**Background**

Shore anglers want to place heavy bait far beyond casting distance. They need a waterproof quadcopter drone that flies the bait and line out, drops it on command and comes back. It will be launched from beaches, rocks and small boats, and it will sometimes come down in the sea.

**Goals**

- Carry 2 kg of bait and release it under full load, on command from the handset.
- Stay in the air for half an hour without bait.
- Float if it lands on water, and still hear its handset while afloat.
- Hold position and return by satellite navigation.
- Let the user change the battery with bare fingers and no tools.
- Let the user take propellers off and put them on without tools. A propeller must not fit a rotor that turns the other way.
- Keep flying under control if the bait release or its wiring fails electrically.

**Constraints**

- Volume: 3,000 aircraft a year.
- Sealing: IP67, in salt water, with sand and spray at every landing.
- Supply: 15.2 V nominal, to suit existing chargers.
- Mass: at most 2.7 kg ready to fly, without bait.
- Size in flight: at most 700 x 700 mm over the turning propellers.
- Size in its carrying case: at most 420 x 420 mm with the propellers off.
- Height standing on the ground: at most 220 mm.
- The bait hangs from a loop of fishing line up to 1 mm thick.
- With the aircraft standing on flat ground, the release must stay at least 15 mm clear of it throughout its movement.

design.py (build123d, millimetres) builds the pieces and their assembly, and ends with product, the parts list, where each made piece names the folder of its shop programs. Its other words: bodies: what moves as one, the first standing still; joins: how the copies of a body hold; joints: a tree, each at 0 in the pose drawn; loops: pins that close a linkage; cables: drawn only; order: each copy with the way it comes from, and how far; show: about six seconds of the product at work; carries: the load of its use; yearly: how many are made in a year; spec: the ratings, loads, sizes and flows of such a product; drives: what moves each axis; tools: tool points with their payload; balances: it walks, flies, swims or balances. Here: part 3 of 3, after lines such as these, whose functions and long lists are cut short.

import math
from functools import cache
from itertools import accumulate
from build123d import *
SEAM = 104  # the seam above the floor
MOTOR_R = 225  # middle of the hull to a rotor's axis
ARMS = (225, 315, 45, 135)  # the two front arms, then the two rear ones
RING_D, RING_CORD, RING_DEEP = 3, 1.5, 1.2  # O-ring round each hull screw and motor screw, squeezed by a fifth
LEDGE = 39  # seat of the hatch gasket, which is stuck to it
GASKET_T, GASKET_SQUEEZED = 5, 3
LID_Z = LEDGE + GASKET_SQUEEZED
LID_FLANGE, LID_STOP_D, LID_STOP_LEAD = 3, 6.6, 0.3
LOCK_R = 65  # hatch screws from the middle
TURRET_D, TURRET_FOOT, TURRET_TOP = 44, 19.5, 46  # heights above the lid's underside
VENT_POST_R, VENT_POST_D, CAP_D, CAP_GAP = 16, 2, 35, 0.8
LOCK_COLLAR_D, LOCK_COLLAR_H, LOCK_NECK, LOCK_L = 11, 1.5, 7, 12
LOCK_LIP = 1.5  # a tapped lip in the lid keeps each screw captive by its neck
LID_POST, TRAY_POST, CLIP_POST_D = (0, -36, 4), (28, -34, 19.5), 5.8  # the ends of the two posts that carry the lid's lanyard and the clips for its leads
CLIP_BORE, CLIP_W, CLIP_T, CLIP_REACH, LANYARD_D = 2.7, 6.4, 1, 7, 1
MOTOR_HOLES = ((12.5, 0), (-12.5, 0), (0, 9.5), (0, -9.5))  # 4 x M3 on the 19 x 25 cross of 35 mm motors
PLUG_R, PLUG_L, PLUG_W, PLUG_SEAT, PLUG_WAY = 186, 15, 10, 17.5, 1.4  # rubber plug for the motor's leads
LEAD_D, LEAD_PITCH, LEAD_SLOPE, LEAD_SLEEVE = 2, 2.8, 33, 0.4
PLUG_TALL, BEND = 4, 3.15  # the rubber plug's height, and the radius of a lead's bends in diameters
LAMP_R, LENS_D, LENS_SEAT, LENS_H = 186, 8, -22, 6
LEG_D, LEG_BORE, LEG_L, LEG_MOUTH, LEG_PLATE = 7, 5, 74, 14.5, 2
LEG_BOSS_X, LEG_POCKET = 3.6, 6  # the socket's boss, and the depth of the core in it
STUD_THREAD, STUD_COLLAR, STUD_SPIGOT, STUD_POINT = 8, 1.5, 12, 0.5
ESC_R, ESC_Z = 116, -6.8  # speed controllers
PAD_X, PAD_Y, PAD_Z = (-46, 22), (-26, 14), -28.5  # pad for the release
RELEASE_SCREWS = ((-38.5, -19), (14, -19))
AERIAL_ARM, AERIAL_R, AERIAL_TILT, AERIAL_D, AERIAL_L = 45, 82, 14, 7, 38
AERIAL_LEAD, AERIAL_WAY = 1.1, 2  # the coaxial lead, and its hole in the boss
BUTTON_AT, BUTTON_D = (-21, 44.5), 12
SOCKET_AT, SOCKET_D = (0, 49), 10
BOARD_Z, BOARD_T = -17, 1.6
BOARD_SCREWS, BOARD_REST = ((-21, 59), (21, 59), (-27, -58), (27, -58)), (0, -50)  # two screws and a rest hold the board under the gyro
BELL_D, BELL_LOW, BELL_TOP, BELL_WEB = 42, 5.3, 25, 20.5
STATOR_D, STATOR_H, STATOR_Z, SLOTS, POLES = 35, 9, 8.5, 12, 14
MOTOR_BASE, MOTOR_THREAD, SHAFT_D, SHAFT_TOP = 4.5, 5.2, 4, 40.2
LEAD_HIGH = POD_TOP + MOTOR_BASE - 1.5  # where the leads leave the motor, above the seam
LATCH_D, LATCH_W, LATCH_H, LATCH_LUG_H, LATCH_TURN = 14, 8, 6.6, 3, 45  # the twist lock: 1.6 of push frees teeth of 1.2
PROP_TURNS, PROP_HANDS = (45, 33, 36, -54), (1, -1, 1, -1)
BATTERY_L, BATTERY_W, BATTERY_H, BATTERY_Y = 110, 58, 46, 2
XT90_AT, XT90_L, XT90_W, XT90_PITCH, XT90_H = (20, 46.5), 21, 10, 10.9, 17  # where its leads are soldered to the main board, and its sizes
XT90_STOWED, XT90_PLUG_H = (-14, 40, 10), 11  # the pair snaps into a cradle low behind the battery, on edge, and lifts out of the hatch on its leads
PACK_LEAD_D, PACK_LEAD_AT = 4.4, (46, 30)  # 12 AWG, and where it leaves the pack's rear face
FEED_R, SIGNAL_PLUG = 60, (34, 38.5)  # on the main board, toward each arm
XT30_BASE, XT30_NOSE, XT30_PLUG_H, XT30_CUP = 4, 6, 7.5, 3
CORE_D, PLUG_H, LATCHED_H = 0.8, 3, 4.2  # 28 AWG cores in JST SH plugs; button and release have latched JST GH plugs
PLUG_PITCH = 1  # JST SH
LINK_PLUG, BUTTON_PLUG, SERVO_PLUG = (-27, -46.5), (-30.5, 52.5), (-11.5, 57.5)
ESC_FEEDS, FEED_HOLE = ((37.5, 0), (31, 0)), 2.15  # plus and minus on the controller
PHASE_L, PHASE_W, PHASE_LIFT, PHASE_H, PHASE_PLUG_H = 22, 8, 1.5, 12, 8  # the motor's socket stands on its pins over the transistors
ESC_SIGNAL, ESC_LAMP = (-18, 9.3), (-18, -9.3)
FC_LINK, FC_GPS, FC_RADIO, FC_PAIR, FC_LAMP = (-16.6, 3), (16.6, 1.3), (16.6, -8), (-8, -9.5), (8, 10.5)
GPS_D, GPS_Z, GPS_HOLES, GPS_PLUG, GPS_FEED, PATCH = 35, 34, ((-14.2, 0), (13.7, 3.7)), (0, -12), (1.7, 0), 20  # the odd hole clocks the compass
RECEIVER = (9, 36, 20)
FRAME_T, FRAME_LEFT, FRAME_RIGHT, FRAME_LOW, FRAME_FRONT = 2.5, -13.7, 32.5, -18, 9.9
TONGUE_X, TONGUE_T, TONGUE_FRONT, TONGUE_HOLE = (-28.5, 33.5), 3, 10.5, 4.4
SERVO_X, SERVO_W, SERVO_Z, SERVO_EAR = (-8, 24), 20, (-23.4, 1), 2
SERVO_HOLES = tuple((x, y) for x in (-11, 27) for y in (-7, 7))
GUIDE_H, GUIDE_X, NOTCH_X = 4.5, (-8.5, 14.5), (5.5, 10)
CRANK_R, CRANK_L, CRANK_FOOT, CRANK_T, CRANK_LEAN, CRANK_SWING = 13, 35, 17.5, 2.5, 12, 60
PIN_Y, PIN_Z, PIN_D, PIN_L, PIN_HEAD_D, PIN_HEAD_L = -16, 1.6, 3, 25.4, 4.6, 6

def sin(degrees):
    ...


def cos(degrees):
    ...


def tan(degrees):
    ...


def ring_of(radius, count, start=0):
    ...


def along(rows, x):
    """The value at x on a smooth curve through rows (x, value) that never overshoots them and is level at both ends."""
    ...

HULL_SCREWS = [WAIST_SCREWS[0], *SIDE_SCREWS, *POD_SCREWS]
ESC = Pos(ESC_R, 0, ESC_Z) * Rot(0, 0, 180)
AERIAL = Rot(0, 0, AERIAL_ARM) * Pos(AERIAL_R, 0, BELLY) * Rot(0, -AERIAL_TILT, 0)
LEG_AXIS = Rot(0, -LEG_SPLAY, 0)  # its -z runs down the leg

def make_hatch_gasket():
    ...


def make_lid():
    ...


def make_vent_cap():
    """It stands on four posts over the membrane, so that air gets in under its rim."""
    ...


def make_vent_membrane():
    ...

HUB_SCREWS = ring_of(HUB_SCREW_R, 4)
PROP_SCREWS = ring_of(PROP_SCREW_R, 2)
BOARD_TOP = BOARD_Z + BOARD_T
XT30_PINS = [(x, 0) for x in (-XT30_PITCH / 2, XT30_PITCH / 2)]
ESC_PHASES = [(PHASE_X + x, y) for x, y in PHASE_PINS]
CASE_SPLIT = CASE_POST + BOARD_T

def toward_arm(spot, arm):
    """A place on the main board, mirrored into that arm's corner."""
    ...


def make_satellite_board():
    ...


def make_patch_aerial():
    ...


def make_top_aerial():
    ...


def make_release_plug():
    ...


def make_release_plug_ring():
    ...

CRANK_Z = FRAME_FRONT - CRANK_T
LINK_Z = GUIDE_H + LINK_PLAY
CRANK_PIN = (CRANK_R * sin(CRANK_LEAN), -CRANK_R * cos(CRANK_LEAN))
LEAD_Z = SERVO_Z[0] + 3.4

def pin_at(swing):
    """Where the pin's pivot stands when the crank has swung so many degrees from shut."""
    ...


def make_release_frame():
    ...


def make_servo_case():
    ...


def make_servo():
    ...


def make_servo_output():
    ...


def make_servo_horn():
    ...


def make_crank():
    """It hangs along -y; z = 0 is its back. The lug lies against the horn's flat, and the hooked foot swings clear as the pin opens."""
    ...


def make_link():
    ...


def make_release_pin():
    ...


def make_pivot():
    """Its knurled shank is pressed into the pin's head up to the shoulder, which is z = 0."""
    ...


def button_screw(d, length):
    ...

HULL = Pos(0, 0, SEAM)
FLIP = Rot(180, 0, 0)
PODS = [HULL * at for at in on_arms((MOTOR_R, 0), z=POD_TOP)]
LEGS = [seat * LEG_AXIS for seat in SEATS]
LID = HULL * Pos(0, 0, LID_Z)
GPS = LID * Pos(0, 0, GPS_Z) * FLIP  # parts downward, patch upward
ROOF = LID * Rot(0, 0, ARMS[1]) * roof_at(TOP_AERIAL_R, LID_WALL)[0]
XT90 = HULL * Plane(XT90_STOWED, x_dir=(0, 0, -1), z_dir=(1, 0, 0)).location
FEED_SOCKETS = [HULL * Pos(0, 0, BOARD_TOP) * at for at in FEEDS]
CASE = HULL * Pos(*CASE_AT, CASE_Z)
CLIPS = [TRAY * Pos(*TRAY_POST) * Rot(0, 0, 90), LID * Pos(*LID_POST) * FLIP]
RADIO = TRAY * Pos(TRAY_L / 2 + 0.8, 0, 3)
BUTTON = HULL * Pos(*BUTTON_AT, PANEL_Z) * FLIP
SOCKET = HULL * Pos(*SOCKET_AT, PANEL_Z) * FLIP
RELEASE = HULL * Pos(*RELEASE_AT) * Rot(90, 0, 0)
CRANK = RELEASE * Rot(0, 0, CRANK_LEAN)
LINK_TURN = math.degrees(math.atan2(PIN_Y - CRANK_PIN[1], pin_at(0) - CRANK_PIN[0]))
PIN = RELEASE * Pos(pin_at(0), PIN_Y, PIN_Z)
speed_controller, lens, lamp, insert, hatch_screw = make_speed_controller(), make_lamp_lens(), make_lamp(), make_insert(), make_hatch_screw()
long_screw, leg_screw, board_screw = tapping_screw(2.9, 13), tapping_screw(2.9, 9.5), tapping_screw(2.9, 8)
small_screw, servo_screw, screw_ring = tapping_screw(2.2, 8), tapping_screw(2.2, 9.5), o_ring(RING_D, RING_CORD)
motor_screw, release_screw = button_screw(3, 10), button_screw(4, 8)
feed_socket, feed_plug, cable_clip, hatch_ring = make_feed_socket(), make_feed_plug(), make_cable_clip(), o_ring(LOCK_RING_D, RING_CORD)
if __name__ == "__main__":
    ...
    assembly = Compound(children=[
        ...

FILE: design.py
        HULL * Pos(0, 0, (LEDGE + LID_Z - GASKET_T) / 2) * make_hatch_gasket(),  # Hatch gasket-1
        LID * make_lid(),  # Lid-1

        *[LID * Pos(x, y, LID_FLANGE) * Rot(0, 0, 25) * hatch_screw for x, y in ring_of(LOCK_R, 4)],  # Hatch screw
        *[LID * Pos(x, y, LID_FLANGE - RING_DEEP / 2) * hatch_ring for x, y in ring_of(LOCK_R, 4)],  # Hatch ring
        *[at * cable_clip for at in CLIPS],  # Cable clip
        *[at * Pos(0, 0, 2 * CLIP_T) * board_screw for at in CLIPS],  # Clip screw
        LID * Pos(0, 0, TURRET_TOP) * make_vent_membrane(),  # Vent membrane-1
        LID * Pos(0, 0, TURRET_TOP + CAP_GAP) * make_vent_cap(),  # Vent cap-1
        ROOF * make_top_aerial(),  # Top aerial-1
        GPS * make_satellite_board(),  # Satellite board-1
        GPS * FLIP * make_patch_aerial(),  # Patch aerial-1
        *[GPS * Pos(x, y, BOARD_T) * small_screw for x, y in GPS_HOLES],  # Small screw
        RELEASE * make_release_frame(),  # Release frame-1
        RELEASE * make_servo_case(),  # Servo case-1
        RELEASE * make_servo(),  # Servo-1
        *[RELEASE * Pos(x, y) * servo_screw for x, y in SERVO_HOLES],  # Servo screw
        CRANK * make_servo_output(),  # Servo output-1
        CRANK * make_servo_horn(),  # Servo horn-1
        CRANK * Pos(0, 0, CRANK_Z) * make_crank(),  # Crank-1
        CRANK * Pos(0, 0, FRAME_FRONT) * button_screw(3, 8),  # Crank screw-1
        RELEASE * Pos(*CRANK_PIN, LINK_Z) * Rot(0, 0, LINK_TURN) * make_link(),  # Link-1
        PIN * Rot(0, 90, 0) * make_release_pin(),  # Release pin-1
        PIN * Pos(0, 0, PIN_HEAD_D / 2) * make_pivot(),  # Pivot-1
        *[HULL * Pos(x, y, PAD_Z - TONGUE_T) * FLIP * release_screw for x, y in RELEASE_SCREWS],  # Release screw
        SOCKET * Pos(0, 0, 3) * make_release_plug(),  # Release plug-1
        SOCKET * Pos(0, 0, 3) * make_release_plug_ring(),  # Release plug ring-1
    ])


# ================================================================ product

def spot(place, x=0, y=0, z=0):
    return [round(c, 2) for c in (place * Pos(x, y, z)).position]


def way(place, x=0, y=0, z=0):
    return [round(c, 4) for c in ((place * Pos(x, y, z)).position - place.position).normalized()]


def copies(name, count, first=1):
    return [f"{name}-{k}" for k in range(first, first + count)]


def of_arm(k, name, count=1):
    return copies(name, count, k * count + 1)


def made(name, material, finish, **more):
    return {name: {"folder": name.lower().replace(" ", "_"), "material": material, "finish": finish, **more}}


def bought(name, sold_as, finish, material=None, grams=None, **more):
    facts = {"bought": sold_as, "finish": finish, "material": material, "grams": grams, **more}
    return {name: {key: value for key, value in facts.items() if value is not None}}


def thread(d, pitch, z0, z1, spots=((0, 0),), male=False):
    return [{"male": male, "d": d, "pitch": pitch, "from": [x, y, z0], "to": [x, y, z1]} for x, y in spots]


def put(names, origin, travel):
    return {"put": [names] if isinstance(names, str) else names, "from": list(origin), "travel": travel}


ABOVE, BELOW, FRONT, BACK = (0, 0, 1), (0, 0, -1), (0, -1, 0), (0, 1, 0)
ROTOR_NAMES = ("front left rotor", "front right rotor", "rear right rotor", "rear left rotor")
MOTOR = "brushless outrunner motor 3509, 740 rpm/V, 4S, 20 A, 40 A peak, coated for salt water"
SERVO = "waterproof metal-geared servo 32 x 20 x 24, 5 V 1 A, 0.5 N m at stall, with its horn"
SWITCH = "latching push button 12 mm, IP67, 24 V 2 A"
PANEL_SOCKET = "panel socket M8, A-coded, 3 pins, IP67"
CORD_PLUG = "angled plug M8, A-coded, 3 pins, IP67, moulded on its lead"
PHASE_PLUG = "three-pole keyed connector with 3.5 mm bullet contacts, 30 A, 60 A peak"
FEED_PLUG = "XT30 keyed two-pole connector, 15 A, 30 A peak"
STAINLESS = "stainless steel 316"
NYLON = "PA6-GF30"
PIN_TRAVEL = round(pin_at(0) - pin_at(CRANK_SWING), 1)
LINK_SWING = round(CRANK_SWING + math.degrees(math.atan2(PIN_Y + CRANK_R * cos(CRANK_LEAN - CRANK_SWING), pin_at(CRANK_SWING) - CRANK_R * sin(CRANK_LEAN - CRANK_SWING))) - LINK_TURN, 1)
HOOK = spot(RELEASE, sum(NOTCH_X) / 2, PIN_Y, PIN_Z)

PIECES = {
    **made("Upper shell", "ABS", "#f4511e plastic"),  # both shells are of a sun-proof grade
    **made("Lower shell", "ABS", "#555b5e plastic"),
    **made("Hull gasket", "silicone", "white rubber"),
    **made("Lamp lens", "PC", "clear"),
    **made("Aerial sleeve", "TPU", "#d8202a plastic"),
    **made("Aerial seal", "rubber EPDM", "black rubber"),
    **made("Pod pad", "rubber EPDM", "black rubber"),
    **made("Leg socket", STAINLESS, "blackened steel", threads=[{"male": False, "d": 5, "pitch": 0.8, "from": spot(LEG_AXIS, z=-LEG_MOUTH), "to": spot(LEG_AXIS, z=-LEG_POCKET)}]),
    **made("Leg stud", STAINLESS, "stainless steel", threads=thread(5, 0.8, 1, STUD_THREAD, male=True)),
    **made("Foot", "rubber EPDM", "black rubber"),
    **made("Lead plug", "rubber EPDM", "black rubber"),
    **made("Backing plate", "aluminium 5052-H32", "aluminium"),
    **made("Hub base", "aluminium 6061-T6", "black anodised"),
    **made("Hub spring", "stainless steel 304", "stainless steel"),
    **made("Latch CCW", "aluminium 6061-T6", "black anodised", threads=thread(2.5, 0.45, 0, LATCH_H, PROP_SCREWS)),
    **made("Latch CW", "aluminium 6061-T6", "black anodised", threads=thread(2.5, 0.45, 0, LATCH_H, PROP_SCREWS)),
    **made("Hub plate CCW", "aluminium 5052-H32", "black anodised"),
    **made("Hub plate CW", "aluminium 5052-H32", "black anodised"),
    **made("Propeller CCW", NYLON, "#16181c plastic"),
    **made("Propeller CW", NYLON, "#16181c plastic"),
    **made("Propeller cap", "aluminium 5052-H32", "black anodised"),
    **made("Speed controller", "FR4", "black"),
    **made("Heat sink", "aluminium 6063-T6", "black anodised"),
    **made("Thermal pad", "silicone", "grey rubber"),  # a filled, tacky, insulating grade of 2 W/m K on glass cloth
    **made("Main board", "FR4", "black"),
    **made("Flight board", "FR4", "green"),
    **made("Satellite board", "FR4", "green"),
    **made("Battery tray", "ABS", "black plastic"),
    **made("Battery pad", "foam", "black foam"),
    **made("Receiver tape", "foam", "white foam"),
    **made("Controller foam", "foam", "black foam"),
    **made("Controller case", "ABS", "black plastic"),
    **made("Controller weight", "stainless steel 304", "stainless steel"),
    **made("Controller cover", "ABS", "black plastic"),
    **made("Hatch gasket", "foam", "white foam"),  # closed-cell silicone sponge, 110 kPa at 40% squeeze, with adhesive on its underside
    **made("Lid", "PC", "#14202e plastic", threads=thread(4, 0.7, LID_FLANGE - LOCK_LIP, LID_FLANGE, ring_of(LOCK_R, 4))),
    **made("Vent cap", "PC", "#14202e plastic"),
    **made("Hatch screw", STAINLESS, "stainless steel", threads=thread(4, 0.7, -LOCK_NECK - 0.5, -LOCK_L, male=True)),
    **made("Release frame", NYLON, "#77787a plastic"),
    **made("Servo case", NYLON, "#3c4043 plastic"),
    **made("Crank", NYLON, "#77787a plastic"),
    **made("Link", STAINLESS, "stainless steel"),
    **made("Release pin", STAINLESS, "stainless steel"),
    **made("Pivot", "phosphor bronze", "bronze"),
    **bought("Motor base", MOTOR, "black anodised", "aluminium", 14, threads=thread(3, 0.5, 0, MOTOR_THREAD, MOTOR_HOLES)),
    **bought("Motor stator", MOTOR, "dark green paint", "steel", 28),
    **bought("Motor windings", MOTOR, "copper", "copper", 17),
    **bought("Motor bearing", MOTOR, "stainless steel", "stainless steel", 1),
    **bought("Motor bell", MOTOR, "black anodised", "aluminium", 22, threads=thread(2, 0.4, BELL_WEB, BELL_TOP, HUB_SCREWS)),
    **bought("Motor magnets", MOTOR, "nickel", "steel", 16),
    **bought("Motor clip", MOTOR, "stainless steel", "stainless steel", 0.1),
    **bought("Servo", SERVO, "black plastic", "plastic", 36),
    **bought("Servo output", SERVO, "brass", "brass", 2, threads=thread(3, 0.5, 0, CRANK_Z - 1)),
    **bought("Servo horn", SERVO, "#e8601c anodised", "aluminium", 2),
    **bought("Battery", "lithium polymer battery 4S 15.2 V 6500 mAh 25C in a shrink sleeve, with balance lead", "#b0281e plastic", "plastic", 630),
    **bought("Battery strap", "hook-and-loop strap 20 x 260", "black fabric", "fabric", 5),
    **bought("Battery socket", "XT90 lead connector, male, 90 A", "yellow plastic", "nylon", 7),
    **bought("Battery plug", "XT90 lead connector, female, 90 A", "yellow plastic", "nylon", 8),
    **bought("Motor socket", f"{PHASE_PLUG}, male, for boards", "yellow plastic", "nylon", 4),
    **bought("Motor plug", f"{PHASE_PLUG}, female, for leads", "yellow plastic", "nylon", 4),
    **bought("Feed socket", f"{FEED_PLUG}, female, upright for boards", "yellow plastic", "nylon", 0.9),
    **bought("Feed plug", f"{FEED_PLUG}, male, for leads", "yellow plastic", "nylon", 0.8),
    **bought("Cable clip", "nylon P-clip 2.5 mm, 6.4 wide, M3", "black plastic", "nylon", 0.2),
    **bought("Sink screw", "countersunk tapping screw ISO 7050 ST2.2 x 6.5", "stainless steel", STAINLESS, 0.15, threads=thread(2.2, -0.8, -0.8, -6.5, male=True)),
    **bought("Lead sleeve", "heat-shrink sleeve 8 mm with sealant lining, cut to 22", "black plastic", "polyolefin", 0.2),
    **bought("Receiver", "diversity radio receiver 2.4 GHz, two aerial sockets, 6 channels, 5 V 50 mA", "black plastic", "plastic", 9),
    **bought("Top aerial", "self-adhesive foil aerial 2.4 GHz, 30 x 8, on a 1.1 mm coaxial lead with U.FL plug", "black plastic", "polyimide", 0.5),
    **bought("Patch aerial", "ceramic patch aerial 20 x 20 x 4, GPS and GLONASS", "#cdbb9c ceramic", "ceramic", 8),
    **bought("Vent membrane", "self-adhesive vent membrane 29 mm on polyester backing, IP67", "white plastic", "polyester", 0.1),  # expanded PTFE on the polyester
    **bought("Leg tube", "carbon-fibre tube 7 x 5, cut to 74", "#16181c plastic", "carbon fibre", 2.2),
    **bought("Power button", SWITCH, "stainless steel", "stainless steel", 6, threads=thread(BUTTON_D, 0.75, -12, 0, male=True)),
    **bought("Power button cap", SWITCH, "stainless steel", "stainless steel", 1),
    **bought("Power button nut", "panel nut M12 x 0.75", "nickel", "brass", 1.2, threads=thread(BUTTON_D, 0.75, 0, 2.5)),
    **bought("Belly socket", PANEL_SOCKET, "nickel", "brass", 6, threads=thread(SOCKET_D, 0.75, -12, 0, male=True) + thread(8, 1, -3, 3)),
    **bought("Belly socket nut", "panel nut M10 x 0.75", "nickel", "brass", 1, threads=thread(SOCKET_D, 0.75, 0, 2.5)),
    **bought("Release plug", CORD_PLUG, "black plastic", "plastic", 3),
    **bought("Release plug ring", CORD_PLUG, "nickel", "brass", 2, threads=thread(8, 1, -6, 0, male=True)),
    **bought("Front lamp", "LED 3", "red"),
    **bought("Rear lamp", "LED 3", "green"),
    **bought("Insert", "INSERT M4x6", "brass"),
    **bought("Screw ring", "ORING 3x1.5", "black rubber"),
    **bought("Motor ring", "ORING 3x1.5", "black rubber"),
    **bought("Hatch ring", "ORING 6x1.5", "black rubber"),
    **bought("Power button ring", "ORING 12x1", "black rubber"),
    **bought("Belly socket ring", "ORING 10x1", "black rubber"),
}
# The metric screws of motors, hubs, propellers and release, and the leg studs, carry a dry locking patch, which doesn't craze the plastics
for name, size in (("Hull screw", "TAPPING 2.9x13"), ("Tray screw", "TAPPING 2.9x9.5"), ("Leg screw", "TAPPING 2.9x9.5"), ("Board screw", "TAPPING 2.9x8"), ("Clip screw", "TAPPING 2.9x8"),
                   ("Small screw", "TAPPING 2.2x8"), ("Servo screw", "TAPPING 2.2x9.5"), ("Motor screw", "ISO7380 M3x10"), ("Crank screw", "ISO7380 M3x8"),
                   ("Release screw", "ISO7380 M4x8"), ("Hub screw", "ISO10642 M2x14"), ("Propeller screw", "ISO10642 M2.5x12")):
    PIECES.update(bought(name, size, "stainless steel", STAINLESS))

ROTOR_PIECES = (("Motor bell", 1), ("Motor magnets", 1), ("Motor clip", 1), ("Hub base", 1), ("Hub spring", 1), ("Hub screw", 4), ("Propeller cap", 1), ("Propeller screw", 2))
PROPELLERS, LATCHES, HUB_PLATES = ([f"{name} {'CCW' if hand > 0 else 'CW'}-{k // 2 + 1}" for k, hand in enumerate(PROP_HANDS)] for name in ("Propeller", "Latch", "Hub plate"))
LAMPS = copies("Front lamp", 2) + copies("Rear lamp", 2)
MOTOR_PIECES = (("Motor base", 1), ("Motor stator", 1), ("Motor windings", 1), ("Motor bearing", 2), ("Motor bell", 1), ("Motor magnets", 1), ("Motor clip", 1))

JOINS = [
    *[[insert, "Upper shell-1", "press"] for insert in copies("Insert", 4)],  # all six are knurled and melted in
    *[[insert, "Lower shell-1", "press"] for insert in copies("Insert", 2, 5)],
    *[[lens, "Lower shell-1", "glue"] for lens in copies("Lamp lens", 4)],
    *[[lamp, lens, "glue"] for lamp, lens in zip(LAMPS, copies("Lamp lens", 4))],
    *[[plug, "Upper shell-1", how] for plug in copies("Lead plug", 4) for how in ("press", "glue")],
    *[[f"Leg stud-{k}", f"Leg tube-{k}", "glue"] for k in (1, 2, 3, 4)],
    *[[f"Foot-{k}", f"Leg tube-{k}", "press"] for k in (1, 2, 3, 4)],
    *[["Aerial sleeve-1", "Lower shell-1", how] for how in ("press", "glue")],
    ["Aerial seal-1", "Lower shell-1", "press"],
    *[[pad, "Lower shell-1", "press"] for pad in copies("Pod pad", 4)],
    *[[f"Lead sleeve-{k}", f"Lead plug-{k}", "glue"] for k in (1, 2, 3, 4)],
    *[[f"Thermal pad-{k}", f"Heat sink-{k}", "glue"] for k in (1, 2, 3, 4)],
    *[[f"Motor socket-{k}", f"Speed controller-{k}", "solder"] for k in (1, 2, 3, 4)],
    *[[f"Motor plug-{k}", f"Motor socket-{k}", "press"] for k in (1, 2, 3, 4)],  # held by its sprung contacts
    *[[f"Feed socket-{k}", "Main board-1", "solder"] for k in (1, 2, 3, 4)],
    *[[f"Feed plug-{k}", f"Feed socket-{k}", "press"] for k in (1, 2, 3, 4)],  # likewise
    *[[f"Hub spring-{k}", f"Hub base-{k}", "press"] for k in (1, 2, 3, 4)],  # by its end coil
    ["Battery plug-1", "Battery socket-1", "press"],  # held by its sprung contacts, and pulled by hand
    ["Battery socket-1", "Battery tray-1", "snap"], ["Battery plug-1", "Battery tray-1", "snap"],
    ["Battery pad-1", "Battery tray-1", "glue"],
    ["Battery strap-1", "Battery-1", "tie"], ["Battery strap-1", "Battery tray-1", "tie"],  # closed by hook and loop
    ["Receiver tape-1", "Battery tray-1", "glue"], ["Receiver-1", "Receiver tape-1", "glue"],
    *[[pad, other, "glue"] for pad in copies("Controller foam", 4) for other in ("Main board-1", "Controller case-1")],
    ["Controller weight-1", "Controller case-1", "glue"],
    ["Hatch gasket-1", "Upper shell-1", "glue"],
    ["Top aerial-1", "Lid-1", "glue"],
    ["Vent membrane-1", "Lid-1", "glue"], ["Vent cap-1", "Lid-1", "glue"], ["Patch aerial-1", "Satellite board-1", "glue"],
    ["Pivot-1", "Release pin-1", "press"],  # knurled
]

ORDER = [
    {"put": ["Lower shell-1"]},
    put(copies("Insert", 2, 5), BELOW, 15),
    put(copies("Lamp lens", 4), ABOVE, 40),
    put(LAMPS, ABOVE, 40),
    put("Aerial seal-1", way(AERIAL, z=-1), 15),
    put("Aerial sleeve-1", way(AERIAL, z=-1), 15),
    {"group": "button", "steps": [{"put": ["Power button-1", "Power button cap-1"]}, put("Power button ring-1", ABOVE, 30)]},
    put("@button", BELOW, 35),
    put("Power button nut-1", ABOVE, 40),
    {"group": "socket", "steps": [{"put": ["Belly socket-1"]}, put("Belly socket ring-1", ABOVE, 25)]},
    put("@socket", BELOW, 25),
    put("Belly socket nut-1", ABOVE, 40),
    put(copies("Heat sink", 4), ABOVE, 30),
    put(copies("Sink screw", 8), ABOVE, 35),
    put(copies("Thermal pad", 4), ABOVE, 30),
    # Each controller gets its socket and its two feed wires, with their plug, on the bench, where the joints are clipped, inspected and lacquered; nothing is soldered in the shell
    *[step for k in (1, 2, 3, 4) for step in (
        {"group": f"speed controller {k}", "steps": [{"put": [f"Speed controller-{k}"]}, put(f"Motor socket-{k}", ABOVE, 20)]},
        put(f"@speed controller {k}", ABOVE, 35))],
    put(copies("Small screw", 16), ABOVE, 35),
    {"group": "main board", "steps": [{"put": ["Main board-1"]}, put(copies("Feed socket", 4), ABOVE, 15)]},
    put("@main board", ABOVE, 40),
    put(copies("Board screw", len(BOARD_SCREWS)), ABOVE, 40),
    put("Battery tray-1", ABOVE, 40),
    put(copies("Tray screw", 4), ABOVE, 45),
    put(copies("Feed plug", 4), ABOVE, 10),
    put("Battery pad-1", ABOVE, 40),
    {"group": "receiver", "steps": [{"put": ["Receiver-1"]}, put("Receiver tape-1", (-1, 0, 0), 10)]},
    {"put": ["@receiver"], "path": [[2, 0, 0], [0, 0, 40]]},
    {"group": "flight controller", "steps": [{"put": ["Controller case-1"]}, put("Controller weight-1", ABOVE, 15), put("Flight board-1", ABOVE, 15), put("Controller cover-1", ABOVE, 15),
                                             put(copies("Small screw", 2, 17), ABOVE, 20), put(copies("Controller foam", 4), BELOW, 10)]},
    put("@flight controller", ABOVE, 40),
    put("Cable clip-1", ABOVE, 20),  # on the lid's leads, and over the lanyard's eye
    put("Clip screw-1", ABOVE, 20),
    put("Hull gasket-1", ABOVE, 30),
    put(copies("Screw ring", 4 * len(HULL_SCREWS)), ABOVE, 30),
    {"group": "upper hull", "steps": [
        {"put": ["Upper shell-1"]},
        put(copies("Insert", 4), ABOVE, 20),
        put(copies("Lead plug", 4), BELOW, 30),
        put(copies("Lead sleeve", 4), ABOVE, 20),
        put(copies("Motor ring", 16), ABOVE, 20),
        *[put([c for name, count in MOTOR_PIECES for c in of_arm(k, name, count)], ABOVE, 30) for k in range(4)],
        put(copies("Backing plate", 4), BELOW, 30),
        put(copies("Motor screw", 16), BELOW, 35)]},
    put(copies("Motor plug", 4), ABOVE, 30),  # the upper hull is held 80 above for this, which the loops in the motors' leads allow
    put("@upper hull", ABOVE, 80),
    put(copies("Hull screw", 4 * len(HULL_SCREWS)), BELOW, 55),
    put(copies("Pod pad", 4), BELOW, 10),
    put(copies("Leg socket", 4), BELOW, 20),
    put(copies("Leg screw", 12), BELOW, 30),
    {"group": "release", "steps": [
        {"put": ["Release frame-1"]},
        {"put": ["Servo-1", "Servo output-1"], "from": list(BACK), "travel": 20},
        put("Servo case-1", BACK, 30),
        put(copies("Servo screw", 4), FRONT, 25),
        put("Servo horn-1", FRONT, 15),
        {"group": "pin", "steps": [{"put": ["Release pin-1"]}, put("Link-1", FRONT, 10), put("Pivot-1", FRONT, 15)]},
        put("@pin", (-1, 0, 0), 45),
        put("Crank-1", FRONT, 15),
        put("Crank screw-1", FRONT, 15)]},
    put("@release", BELOW, 20),
    put(copies("Release screw", 2), BELOW, 45),
    put(["Release plug-1", "Release plug ring-1"], BELOW, 20),
    *[step for k, leg in enumerate(LEGS) for step in (
        {"group": f"leg {k + 1}", "steps": [{"put": [f"Leg tube-{k + 1}"]}, put(f"Leg stud-{k + 1}", way(leg, z=1), 20), put(f"Foot-{k + 1}", way(leg, z=-1), 25)]},
        put(f"@leg {k + 1}", way(leg, z=-1), 20))],  # screwed in by hand
    # In use a propeller, with its cap and latch, goes on and off by a push and an eighth of a turn. It stands here as part of its rotor, built up from below
    put(copies("Hub base", 4), ABOVE, 25),
    put(copies("Hub spring", 4), ABOVE, 25),
    put(LATCHES, ABOVE, 20),
    put(HUB_PLATES, ABOVE, 20),
    put(copies("Hub screw", 16), ABOVE, 25),
    put(PROPELLERS, ABOVE, 20),  # each is balanced with its cap and latch, to 0.4 g mm
    put(copies("Propeller cap", 4), ABOVE, 15),
    put(copies("Propeller screw", 8), ABOVE, 20),
    put("Battery-1", ABOVE, 100),
    {"put": ["Battery strap-1"], "in_place": "tied"},
    {"group": "battery plugs", "steps": [{"put": ["Battery socket-1"]}, put("Battery plug-1", (1, 0, 0), 15)]},
    put("@battery plugs", ABOVE, 50),
    put("Hatch gasket-1", ABOVE, 50),
    {"group": "hatch", "steps": [
        {"put": ["Lid-1"]},
        {"group": "satellite receiver", "steps": [{"put": ["Satellite board-1"]}, put("Patch aerial-1", ABOVE, 10)]},
        put("@satellite receiver", BELOW, 50),
        put(copies("Small screw", 2, 19), BELOW, 50),
        put("Top aerial-1", BELOW, 20),
        put("Cable clip-2", BELOW, 20),
        put("Clip screw-2", BELOW, 20),
        put(copies("Hatch ring", 4), ABOVE, 15),
        put("Vent membrane-1", ABOVE, 10),
        put("Vent cap-1", ABOVE, 10)]},
    put("@hatch", ABOVE, 50),
    put(copies("Hatch screw", 4), ABOVE, 60),
]


def rounded(radius, *corners):
    """The way through those corners, each rounded, as (place, heading) at the ends of its straights."""
    corners = [Vector(corner) for corner in corners]
    ways = [(b - a).normalized() for a, b in zip(corners, corners[1:])]
    points = [(corners[0], ways[0])]
    for corner, before, after in zip(corners[1:], ways, ways[1:]):
        back = radius * tan(before.get_angle(after) / 2)
        points += [(corner - before * back, before), (corner + after * back, after)]
    return [*points, (corners[-1], ways[-1])]


def lead(d, finish, points):
    """Along places and headings in the hull's frame."""
    return {"d": d, "finish": finish, "through": [["hull", [round(c, 2) for c in at + Vector(0, 0, SEAM)], [round(c, 4) for c in to]] for at, to in points]}


def cable(d, colour, *corners):
    """A lead through those corners, each rounded to a little over three diameters."""
    return lead(d, f"{colour} rubber", rounded(BEND * d, *corners))


def beside(points, side):
    """The way of a core that lies in a bundle, at first to that side of its middle."""
    core, last = [], points[0][1]
    for at, to in points:
        if last.get_angle(to) > 0.01:
            side = side.rotate(Axis((0, 0, 0), last.cross(to)), last.get_angle(to))
        core.append((at + side, to))
        last = to
    return core


def loom(d, colours, side, *corners, rows=()):
    """Cores that lie side by side at their terminals, and one over the other on the way. rows: the way from one core's pin to the next one's, in the plug at each end."""
    cores = []
    for k, colour in enumerate(colours):
        place = k - (len(colours) - 1) / 2
        step = place * d * 1.1
        lifts, shifts = [0, *[step] * (len(corners) - 2), 0], [Vector(side) * step] * len(corners)
        if rows:
            shifts[:2], shifts[-2:] = ([Vector(row) * place * PLUG_PITCH] * 2 for row in rows)
        cores.append(cable(d, colour, *(Vector(corner) + shift + Vector(0, 0, lift) for corner, shift, lift in zip(corners, shifts, lifts))))
    return cores


def in_hull(place, x=0, y=0, z=0):
    return (HULL.inverse() * place * Pos(x, y, z)).position


def arch(start, end, height):
    """Up from one terminal, across at that height, and down to the other."""
    start, end = Vector(start), Vector(end)
    return start, (start.X, start.Y, height), (end.X, end.Y, height), end


def arm_cables(arm, socket):
    at = lambda r, w, z: Vector(r, w, z).rotate(Axis.Z, arm)
    esc = lambda spot, high=0: (Rot(0, 0, arm) * ESC * Pos(*spot, BOARD_T + high)).position
    over = lambda point, z: Vector(point.X, point.Y, z)
    slope = lambda w, z: at(PLUG_R + (z - PLUG_SEAT - PLUG_WAY) / tan(LEAD_SLOPE), w, z)
    cups = [in_hull(socket, *pin, XT30_BASE + XT30_PLUG_H + XT30_CUP) for pin in XT30_PINS]
    feeds = [cable(2.8, colour, *arch(cup, esc(pad), z)) for cup, pad, z, colour in zip(cups, ESC_FEEDS, (8.2, 11.4), ("red", "black"))]
    phases, low, high = [], 11, 23
    for k, pad in enumerate(ESC_PHASES):  # from the plug inward, round a loop at the arm's root, and out to the motor
        pole, w, step = esc(pad, PHASE_LIFT + PHASE_H + PHASE_PLUG_H), (k - 1) * LEAD_PITCH, 2.4 * k
        bypass = [at(ESC_R - pad[0] - 9.5, -step, high)] if k else []
        loop = at(78 - 3 * k, -step, high), at(78 - 3 * k, 5.4 + step, low), at(120, 5.4 + step, low), at(155, w, low)
        phases.append(cable(LEAD_D, "black", pole, over(pole, high), *bypass, *loop, slope(w, low), slope(w, LEAD_HIGH), at(MOTOR_R - 15, w, LEAD_HIGH)))
    plug, signal, lamp = Vector(*toward_arm(SIGNAL_PLUG, arm), BOARD_TOP + PLUG_H), esc(ESC_SIGNAL, PLUG_H), esc(ESC_LAMP, PLUG_H)
    side = math.copysign(12, plug.dot(at(0, 1, 0)))
    throttle = loom(CORE_D, ("white", "black"), at(0, side, 0).normalized(), plug, over(plug, -3), at(63, side, -3), at(72, side, 8.5), at(100, side, 8.5), at(121, side * 0.9, 4), over(signal, 4), signal,
                    rows=((-1, 0, 0), at(1, 0, 0)))  # white on pin 2, black on pin 1, at both ends
    to_lamp = over(lamp, 2), at(144, 9, 2), at(157, 0, -6), at(LAMP_R, 0, -6), at(LAMP_R, 0, LENS_SEAT + 6.2)
    return [*feeds, *phases, *throttle, *loom(CORE_D, ("black", "yellow"), at(0.7, 1, 0), lamp, *to_lamp)]


def twisted(points, first, last, apart, turns=0):
    """Plus and minus along that way: plus begins on the side first and, after those whole turns, goes round to the side last. apart: rows of their distance over the share of the length."""
    fine = points[:1]
    for (start, heading), (end, after) in zip(points, points[1:]):
        piece = Edge.make_line(start, end) if heading.get_angle(after) < 0.01 else Edge.make_tangent_arc(start, heading, end)
        steps = math.ceil(piece.length / 6) * (piece.length > 1)
        fine += [(piece @ (k / steps), piece % (k / steps)) for k in range(1, steps + 1)]
    run = [0, *accumulate((b - a).length for (a, _), (b, _) in zip(fine, fine[1:]))]
    sides = [core - at for (at, _), (core, _) in zip(fine, beside(fine, first))]
    twist = ((0, 0), (1, 360 * turns + sides[-1].get_signed_angle(last, fine[-1][1])))
    sides = [side.rotate(Axis((0, 0, 0), to), along(twist, s / run[-1])) * along(apart, s / run[-1]) / 2 for side, (_, to), s in zip(sides, fine, run)]
    pair = []
    for colour, hand in (("red", 1), ("black", -1)):
        spots = [at + off * hand for (at, _), off in zip(fine, sides)]
        ways = [fine[0][1], *(((b - a).normalized() + (c - b).normalized()).normalized() for a, b, c in zip(spots, spots[1:], spots[2:])), fine[-1][1]]
        pair.append(lead(PACK_LEAD_D, f"{colour} rubber", list(zip(spots, ways))))
    return pair


def battery_cables():
    """The main board's leads and the pack's are twisted and laced, and stay low behind the battery: 44 A make under 1 uT across the compass, and 8 uT along its upright axis."""
    socket, plug, pad, close = in_hull(XT90), in_hull(XT90, z=XT90_H + XT90_PLUG_H), Vector(*XT90_AT, BOARD_TOP), PACK_LEAD_D + 0.1
    pack, up = Vector(PACK_LEAD_AT[0], BATTERY_Y + BATTERY_W / 2, PACK_LEAD_AT[1]), Vector(ABOVE)
    board = rounded(16, pad, pad + up * 11, (4, 67, 7), (-27, 75, 1), (-38, socket.Y, socket.Z), socket)
    own = rounded(14, plug, plug + Vector(8, 0, 0), (31, 53, 18), pack + Vector(0, 19, 0), pack)
    return [*twisted(board, Vector(-1, 0, 0), up, ((0, XT90_PITCH), (0.3, close), (0.8, close), (1, XT90_PITCH))),
            *twisted(own, up, up, ((0, XT90_PITCH), (0.45, close), (1, close)), turns=1)]


def lid_cables():
    """Six cores lie round the top aerial's lead, and are gripped on the tray and in the lid, with 220 between the grips. The lanyard of braided polyester is 150 long,
    so that the opened lid lies on an arm or hangs beside the hull without pulling on them."""
    grip = lambda clip: in_hull(clip, -CLIP_REACH, -CLIP_W / 2 - 0.5, CLIP_BORE / 2 + CLIP_T)
    start, end = map(grip, CLIPS)
    middle = rounded(6.5, start, (8, start.Y, start.Z), (-36, -39, 19), (-36, -55, 22), (34, -55, 24), (34, -40, 28), (10, -40, 29), (end.X, -54, 29), (end.X, -50, end.Z), end)
    radio = lambda z: in_hull(RADIO, RECEIVER[0] / 2, -10, z)
    before = radio(RECEIVER[2]), radio(28), (54, -30, 24), (46, start.Y + 4, 16), (39, start.Y, start.Z), start
    after = end, (end.X, -22, end.Z), in_hull(ROOF, -14, 0, -1.1), in_hull(ROOF, -2, 0, -1.1)
    cores = [lead(AERIAL_LEAD, "grey rubber", rounded(BEND * AERIAL_LEAD, *before)[:-1] + middle + rounded(BEND * AERIAL_LEAD, *after)[1:])]
    for k, (colour, turn) in enumerate(zip(("red", "white", "green", "yellow", "blue", "black"), (150, 210, 90, 270, 30, 330))):
        core = beside(middle, Vector(0, cos(turn), sin(turn)) * (AERIAL_LEAD + CORE_D) / 2)
        plug, gps = in_hull(CASE, FC_GPS[0], FC_GPS[1] + 2.5 - k, CASE_SPLIT + PLUG_H), in_hull(GPS, GPS_PLUG[0] + 2.5 - k, GPS_PLUG[1], BOARD_T + PLUG_H)
        first, last, x, z = core[0][0], core[-1][0], start.X + 3.5 + k // 2, start.Z + (-1) ** k  # a slack loop leaves the controller free on its foam
        before = plug, (plug.X, plug.Y, z), (x, plug.Y, z), (x, first.Y, z), first
        after = last, last + Vector(0, 17, 0), (gps.X, gps.Y, last.Z + 6), gps
        cores.append(lead(CORE_D, f"{colour} rubber", rounded(BEND * CORE_D, *before)[:-1] + core + rounded(BEND * CORE_D, *after)[1:]))
    r = (CLIP_POST_D + LANYARD_D) / 2 + 0.1  # an eye is spliced round each post, behind the clip
    low, high = (in_hull(clip, z=-LANYARD_D) for clip in CLIPS)
    eye = lambda at, turns, hand: [(at + Vector(cos(turn), sin(turn)) * r, Vector(-sin(turn), cos(turn)) * hand) for turn in turns]
    y = high.Y + r
    slack = rounded(5, low + Vector(-2, -r, 0), low + Vector(-10, -r, 0), (8, y, 9), (-32, y, 14), (-32, y, 28), (18, y, 33), (18, y, high.Z), high + Vector(2, r, 0))
    return [*cores, lead(LANYARD_D, "black fabric", eye(low, (225, 180, 90, 0, -90), -1) + slack + eye(high, (90, 180, 270, 360, 405), 1))]


def hull_cables():
    main = lambda spot, x=0, high=PLUG_H: (spot[0] + x, spot[1], BOARD_TOP + high)
    flight = lambda spot: in_hull(CASE, *spot, CASE_SPLIT + PLUG_H)
    radio = lambda y, z: in_hull(RADIO, RECEIVER[0] / 2, y, z)
    aerial = lambda z: (AERIAL * Pos(0, 0, z)).position
    servo, plug = in_hull(RELEASE, SERVO_X[1], 0.3, LEAD_Z), in_hull(SOCKET, 13, 0, 11)
    return [
        *loom(CORE_D, ("red", "red", "black", "black", "yellow", "orange", *["white"] * 4), BACK, *arch(main(LINK_PLUG), flight(FC_LINK), 10), rows=(BACK, FRONT)),  # half a turn: pin 1 to pin 1
        *loom(CORE_D, ("white", "red", "black"), (0.7, -0.7, 0), *arch(flight(FC_RADIO), radio(-36, 0), 14)[:3], radio(-29, 13), radio(-RECEIVER[1] / 2, 13)),
        cable(AERIAL_LEAD, "grey", radio(RECEIVER[1] / 2, 6), radio(28, 6), (66, 46, aerial(14).Z), aerial(14), aerial(2 - AERIAL_L)),
        *[cable(CORE_D, "blue", *arch(in_hull(BUTTON, 2.5 * k, 0, -23), main(BUTTON_PLUG, 0.6 * k, LATCHED_H), z)) for k, z in ((-1, -0.4), (1, 0.6))],
        *[cable(CORE_D, colour, *arch(in_hull(SOCKET, x, y, -15), main(SERVO_PLUG, 1.25 * k, LATCHED_H), z))
          for (x, y), k, z, colour in zip(ring_of(1.7, 3, 30), (-1, 1, 0), (-3, -6.6, -4.8), ("brown", "orange", "red"))],
        cable(3, "black", servo, servo + Vector(8.5, 0, 0), (43, servo.Y, -38), (47, 28, -31), (38, plug.Y, plug.Z), plug),
    ]


CABLES = [*battery_cables(), *hull_cables(), *lid_cables(), *(core for arm, socket in zip(ARMS, FEED_SOCKETS) for core in arm_cables(arm, socket))]

product = {
    "name": "Waterproof fishing quadcopter with bait release",
    "yearly": 3000,
    "pieces": PIECES,
    "bodies": {
        "hull": ["Lower shell-1", "Upper shell-1"],
        **{name: [PROPELLERS[k], LATCHES[k], HUB_PLATES[k], *(c for piece, count in ROTOR_PIECES for c in of_arm(k, piece, count))] for k, name in enumerate(ROTOR_NAMES)},
        "crank": ["Servo output-1", "Servo horn-1", "Crank-1", "Crank screw-1"],
        "link": ["Link-1"],
        "pin": ["Release pin-1", "Pivot-1"],
    },
    "joins": JOINS,
    "joints": [
        *[{"name": name, "type": "hinge", "on": "hull", "moves": name, "at": spot(pod, z=STATOR_Z), "axis": [0, 0, hand]} for name, pod, hand in zip(ROTOR_NAMES, PODS, PROP_HANDS)],
        {"name": "release", "type": "hinge", "on": "hull", "moves": "crank", "at": spot(RELEASE), "axis": list(BACK), "range": [0, CRANK_SWING]},
        {"name": "link", "type": "hinge", "on": "crank", "moves": "link", "at": spot(RELEASE, *CRANK_PIN, LINK_Z), "axis": list(BACK), "range": [-LINK_SWING, 0]},
        {"name": "pin", "type": "slide", "on": "hull", "moves": "pin", "at": spot(PIN), "axis": [-1, 0, 0], "range": [0, PIN_TRAVEL + 0.1]},  # the servo's end points stop it
    ],
    "loops": [{"between": ["link", "pin"], "at": spot(RELEASE, pin_at(0), PIN_Y, LINK_Z), "axis": list(BACK)}],
    "drives": [
        *[{"joint": name, "by": [f"Motor stator-{k}", f"Motor bell-{k}"], "rated": 0.26, "peak": 0.5, "speed": 67500} for k, name in enumerate(ROTOR_NAMES, 1)],
        {"joint": "release", "by": ["Servo-1", "Servo output-1"], "rated": 0.17, "peak": 0.5, "speed": 300},  # drawing the pin under 2 kg takes about 0.25 N m for 0.15 s
    ],
    "tools": [{"on": "Release pin-1", "at": HOOK, "payload_kg": 2}],
    "carries": [{"on": ["Release pin-1"], "newtons": 19.6}],
    "balances": True,

    # Rails: 15.2 V from the battery through the XT90 pair (12 AWG), three 40 A fuses side by side and the main board's transistor switch:
    #   17 A in hover, 44 A with 2 kg of bait, and 88 A at most, for seconds at the full thrust of 65 N;
    #   5 V, 3 A for the flight board from a converter on the main board, behind that switch and a 2 A fuse;
    #   5 V, 2 A for the servo from a second, short-proof converter with a 1.5 A fuse, so that a fault outside the hull leaves the flight board running;
    #   10 V for the gates from a regulator on each speed controller, and 3.3 V, 0.2 A from one on each small board.
    # Each motor: its own 40 A speed controller in the arm, fed by two 16 AWG wires with an XT30 plug (11 A with 2 kg of bait, 22 A for seconds) and a throttle lead;
    #   three 18 AWG phases pass the rubber plug and end in a keyed plug.
    #   The controller reads its shunt in every pulse and holds the phases to 40 A (0.5 N m) and its draw to 22 A, so that four stay within the XT90's 90 A;
    #   it stops a stalled rotor, and cuts back when its processor passes 85 C. With 2 kg of bait it loses 1.7 W, and stands 23 K over the hull's air on its heat sink.
    #   There is no encoder or brake: the controller commutates from the back EMF, and also lights that arm's lamp.
    # Release servo: a pulse from the flight board, by the ten-core lead, a resistor and clamp on the main board, the belly socket and the servo's own lead.
    # Gyro, accelerometer and barometer are on the flight board; satellite receiver and compass hang on its six-core lead, the radio on its three-core lead.
    #   The radio takes the better of two aerials: the one under the belly in flight, the one in the lid afloat. All signal cores are 28 AWG.
    # Guard: the flight board reads the battery, drops the bait at 14.6 V and lands at 14.2 V. The switch opens by itself under 10 V, or on a dead short:
    #   240 A cold and 170 A hot, twice what the controllers can draw.
    # Stop: the power button opens the switch, which cuts motors, servo and boards; pulling the XT90 isolates all.
    "cables": CABLES,
    "order": ORDER,
    "show": [
        {"move": {name: 720 for name in ROTOR_NAMES}, "seconds": 2, "steady": True},
        {"move": {**{name: 1260 for name in ROTOR_NAMES}, "release": CRANK_SWING}, "seconds": 1.5, "steady": True},
        {"move": {name: 1620 for name in ROTOR_NAMES}, "light": True, "seconds": 1, "steady": True},
        {"move": {**{name: 2160 for name in ROTOR_NAMES}, "release": 0}, "seconds": 1.5, "steady": True},
    ],
    "spec": {"grams": 2280, "volts": 15.2, "ip": 67, "run_hours": 0.5, "size": [None, None, 195]},
}
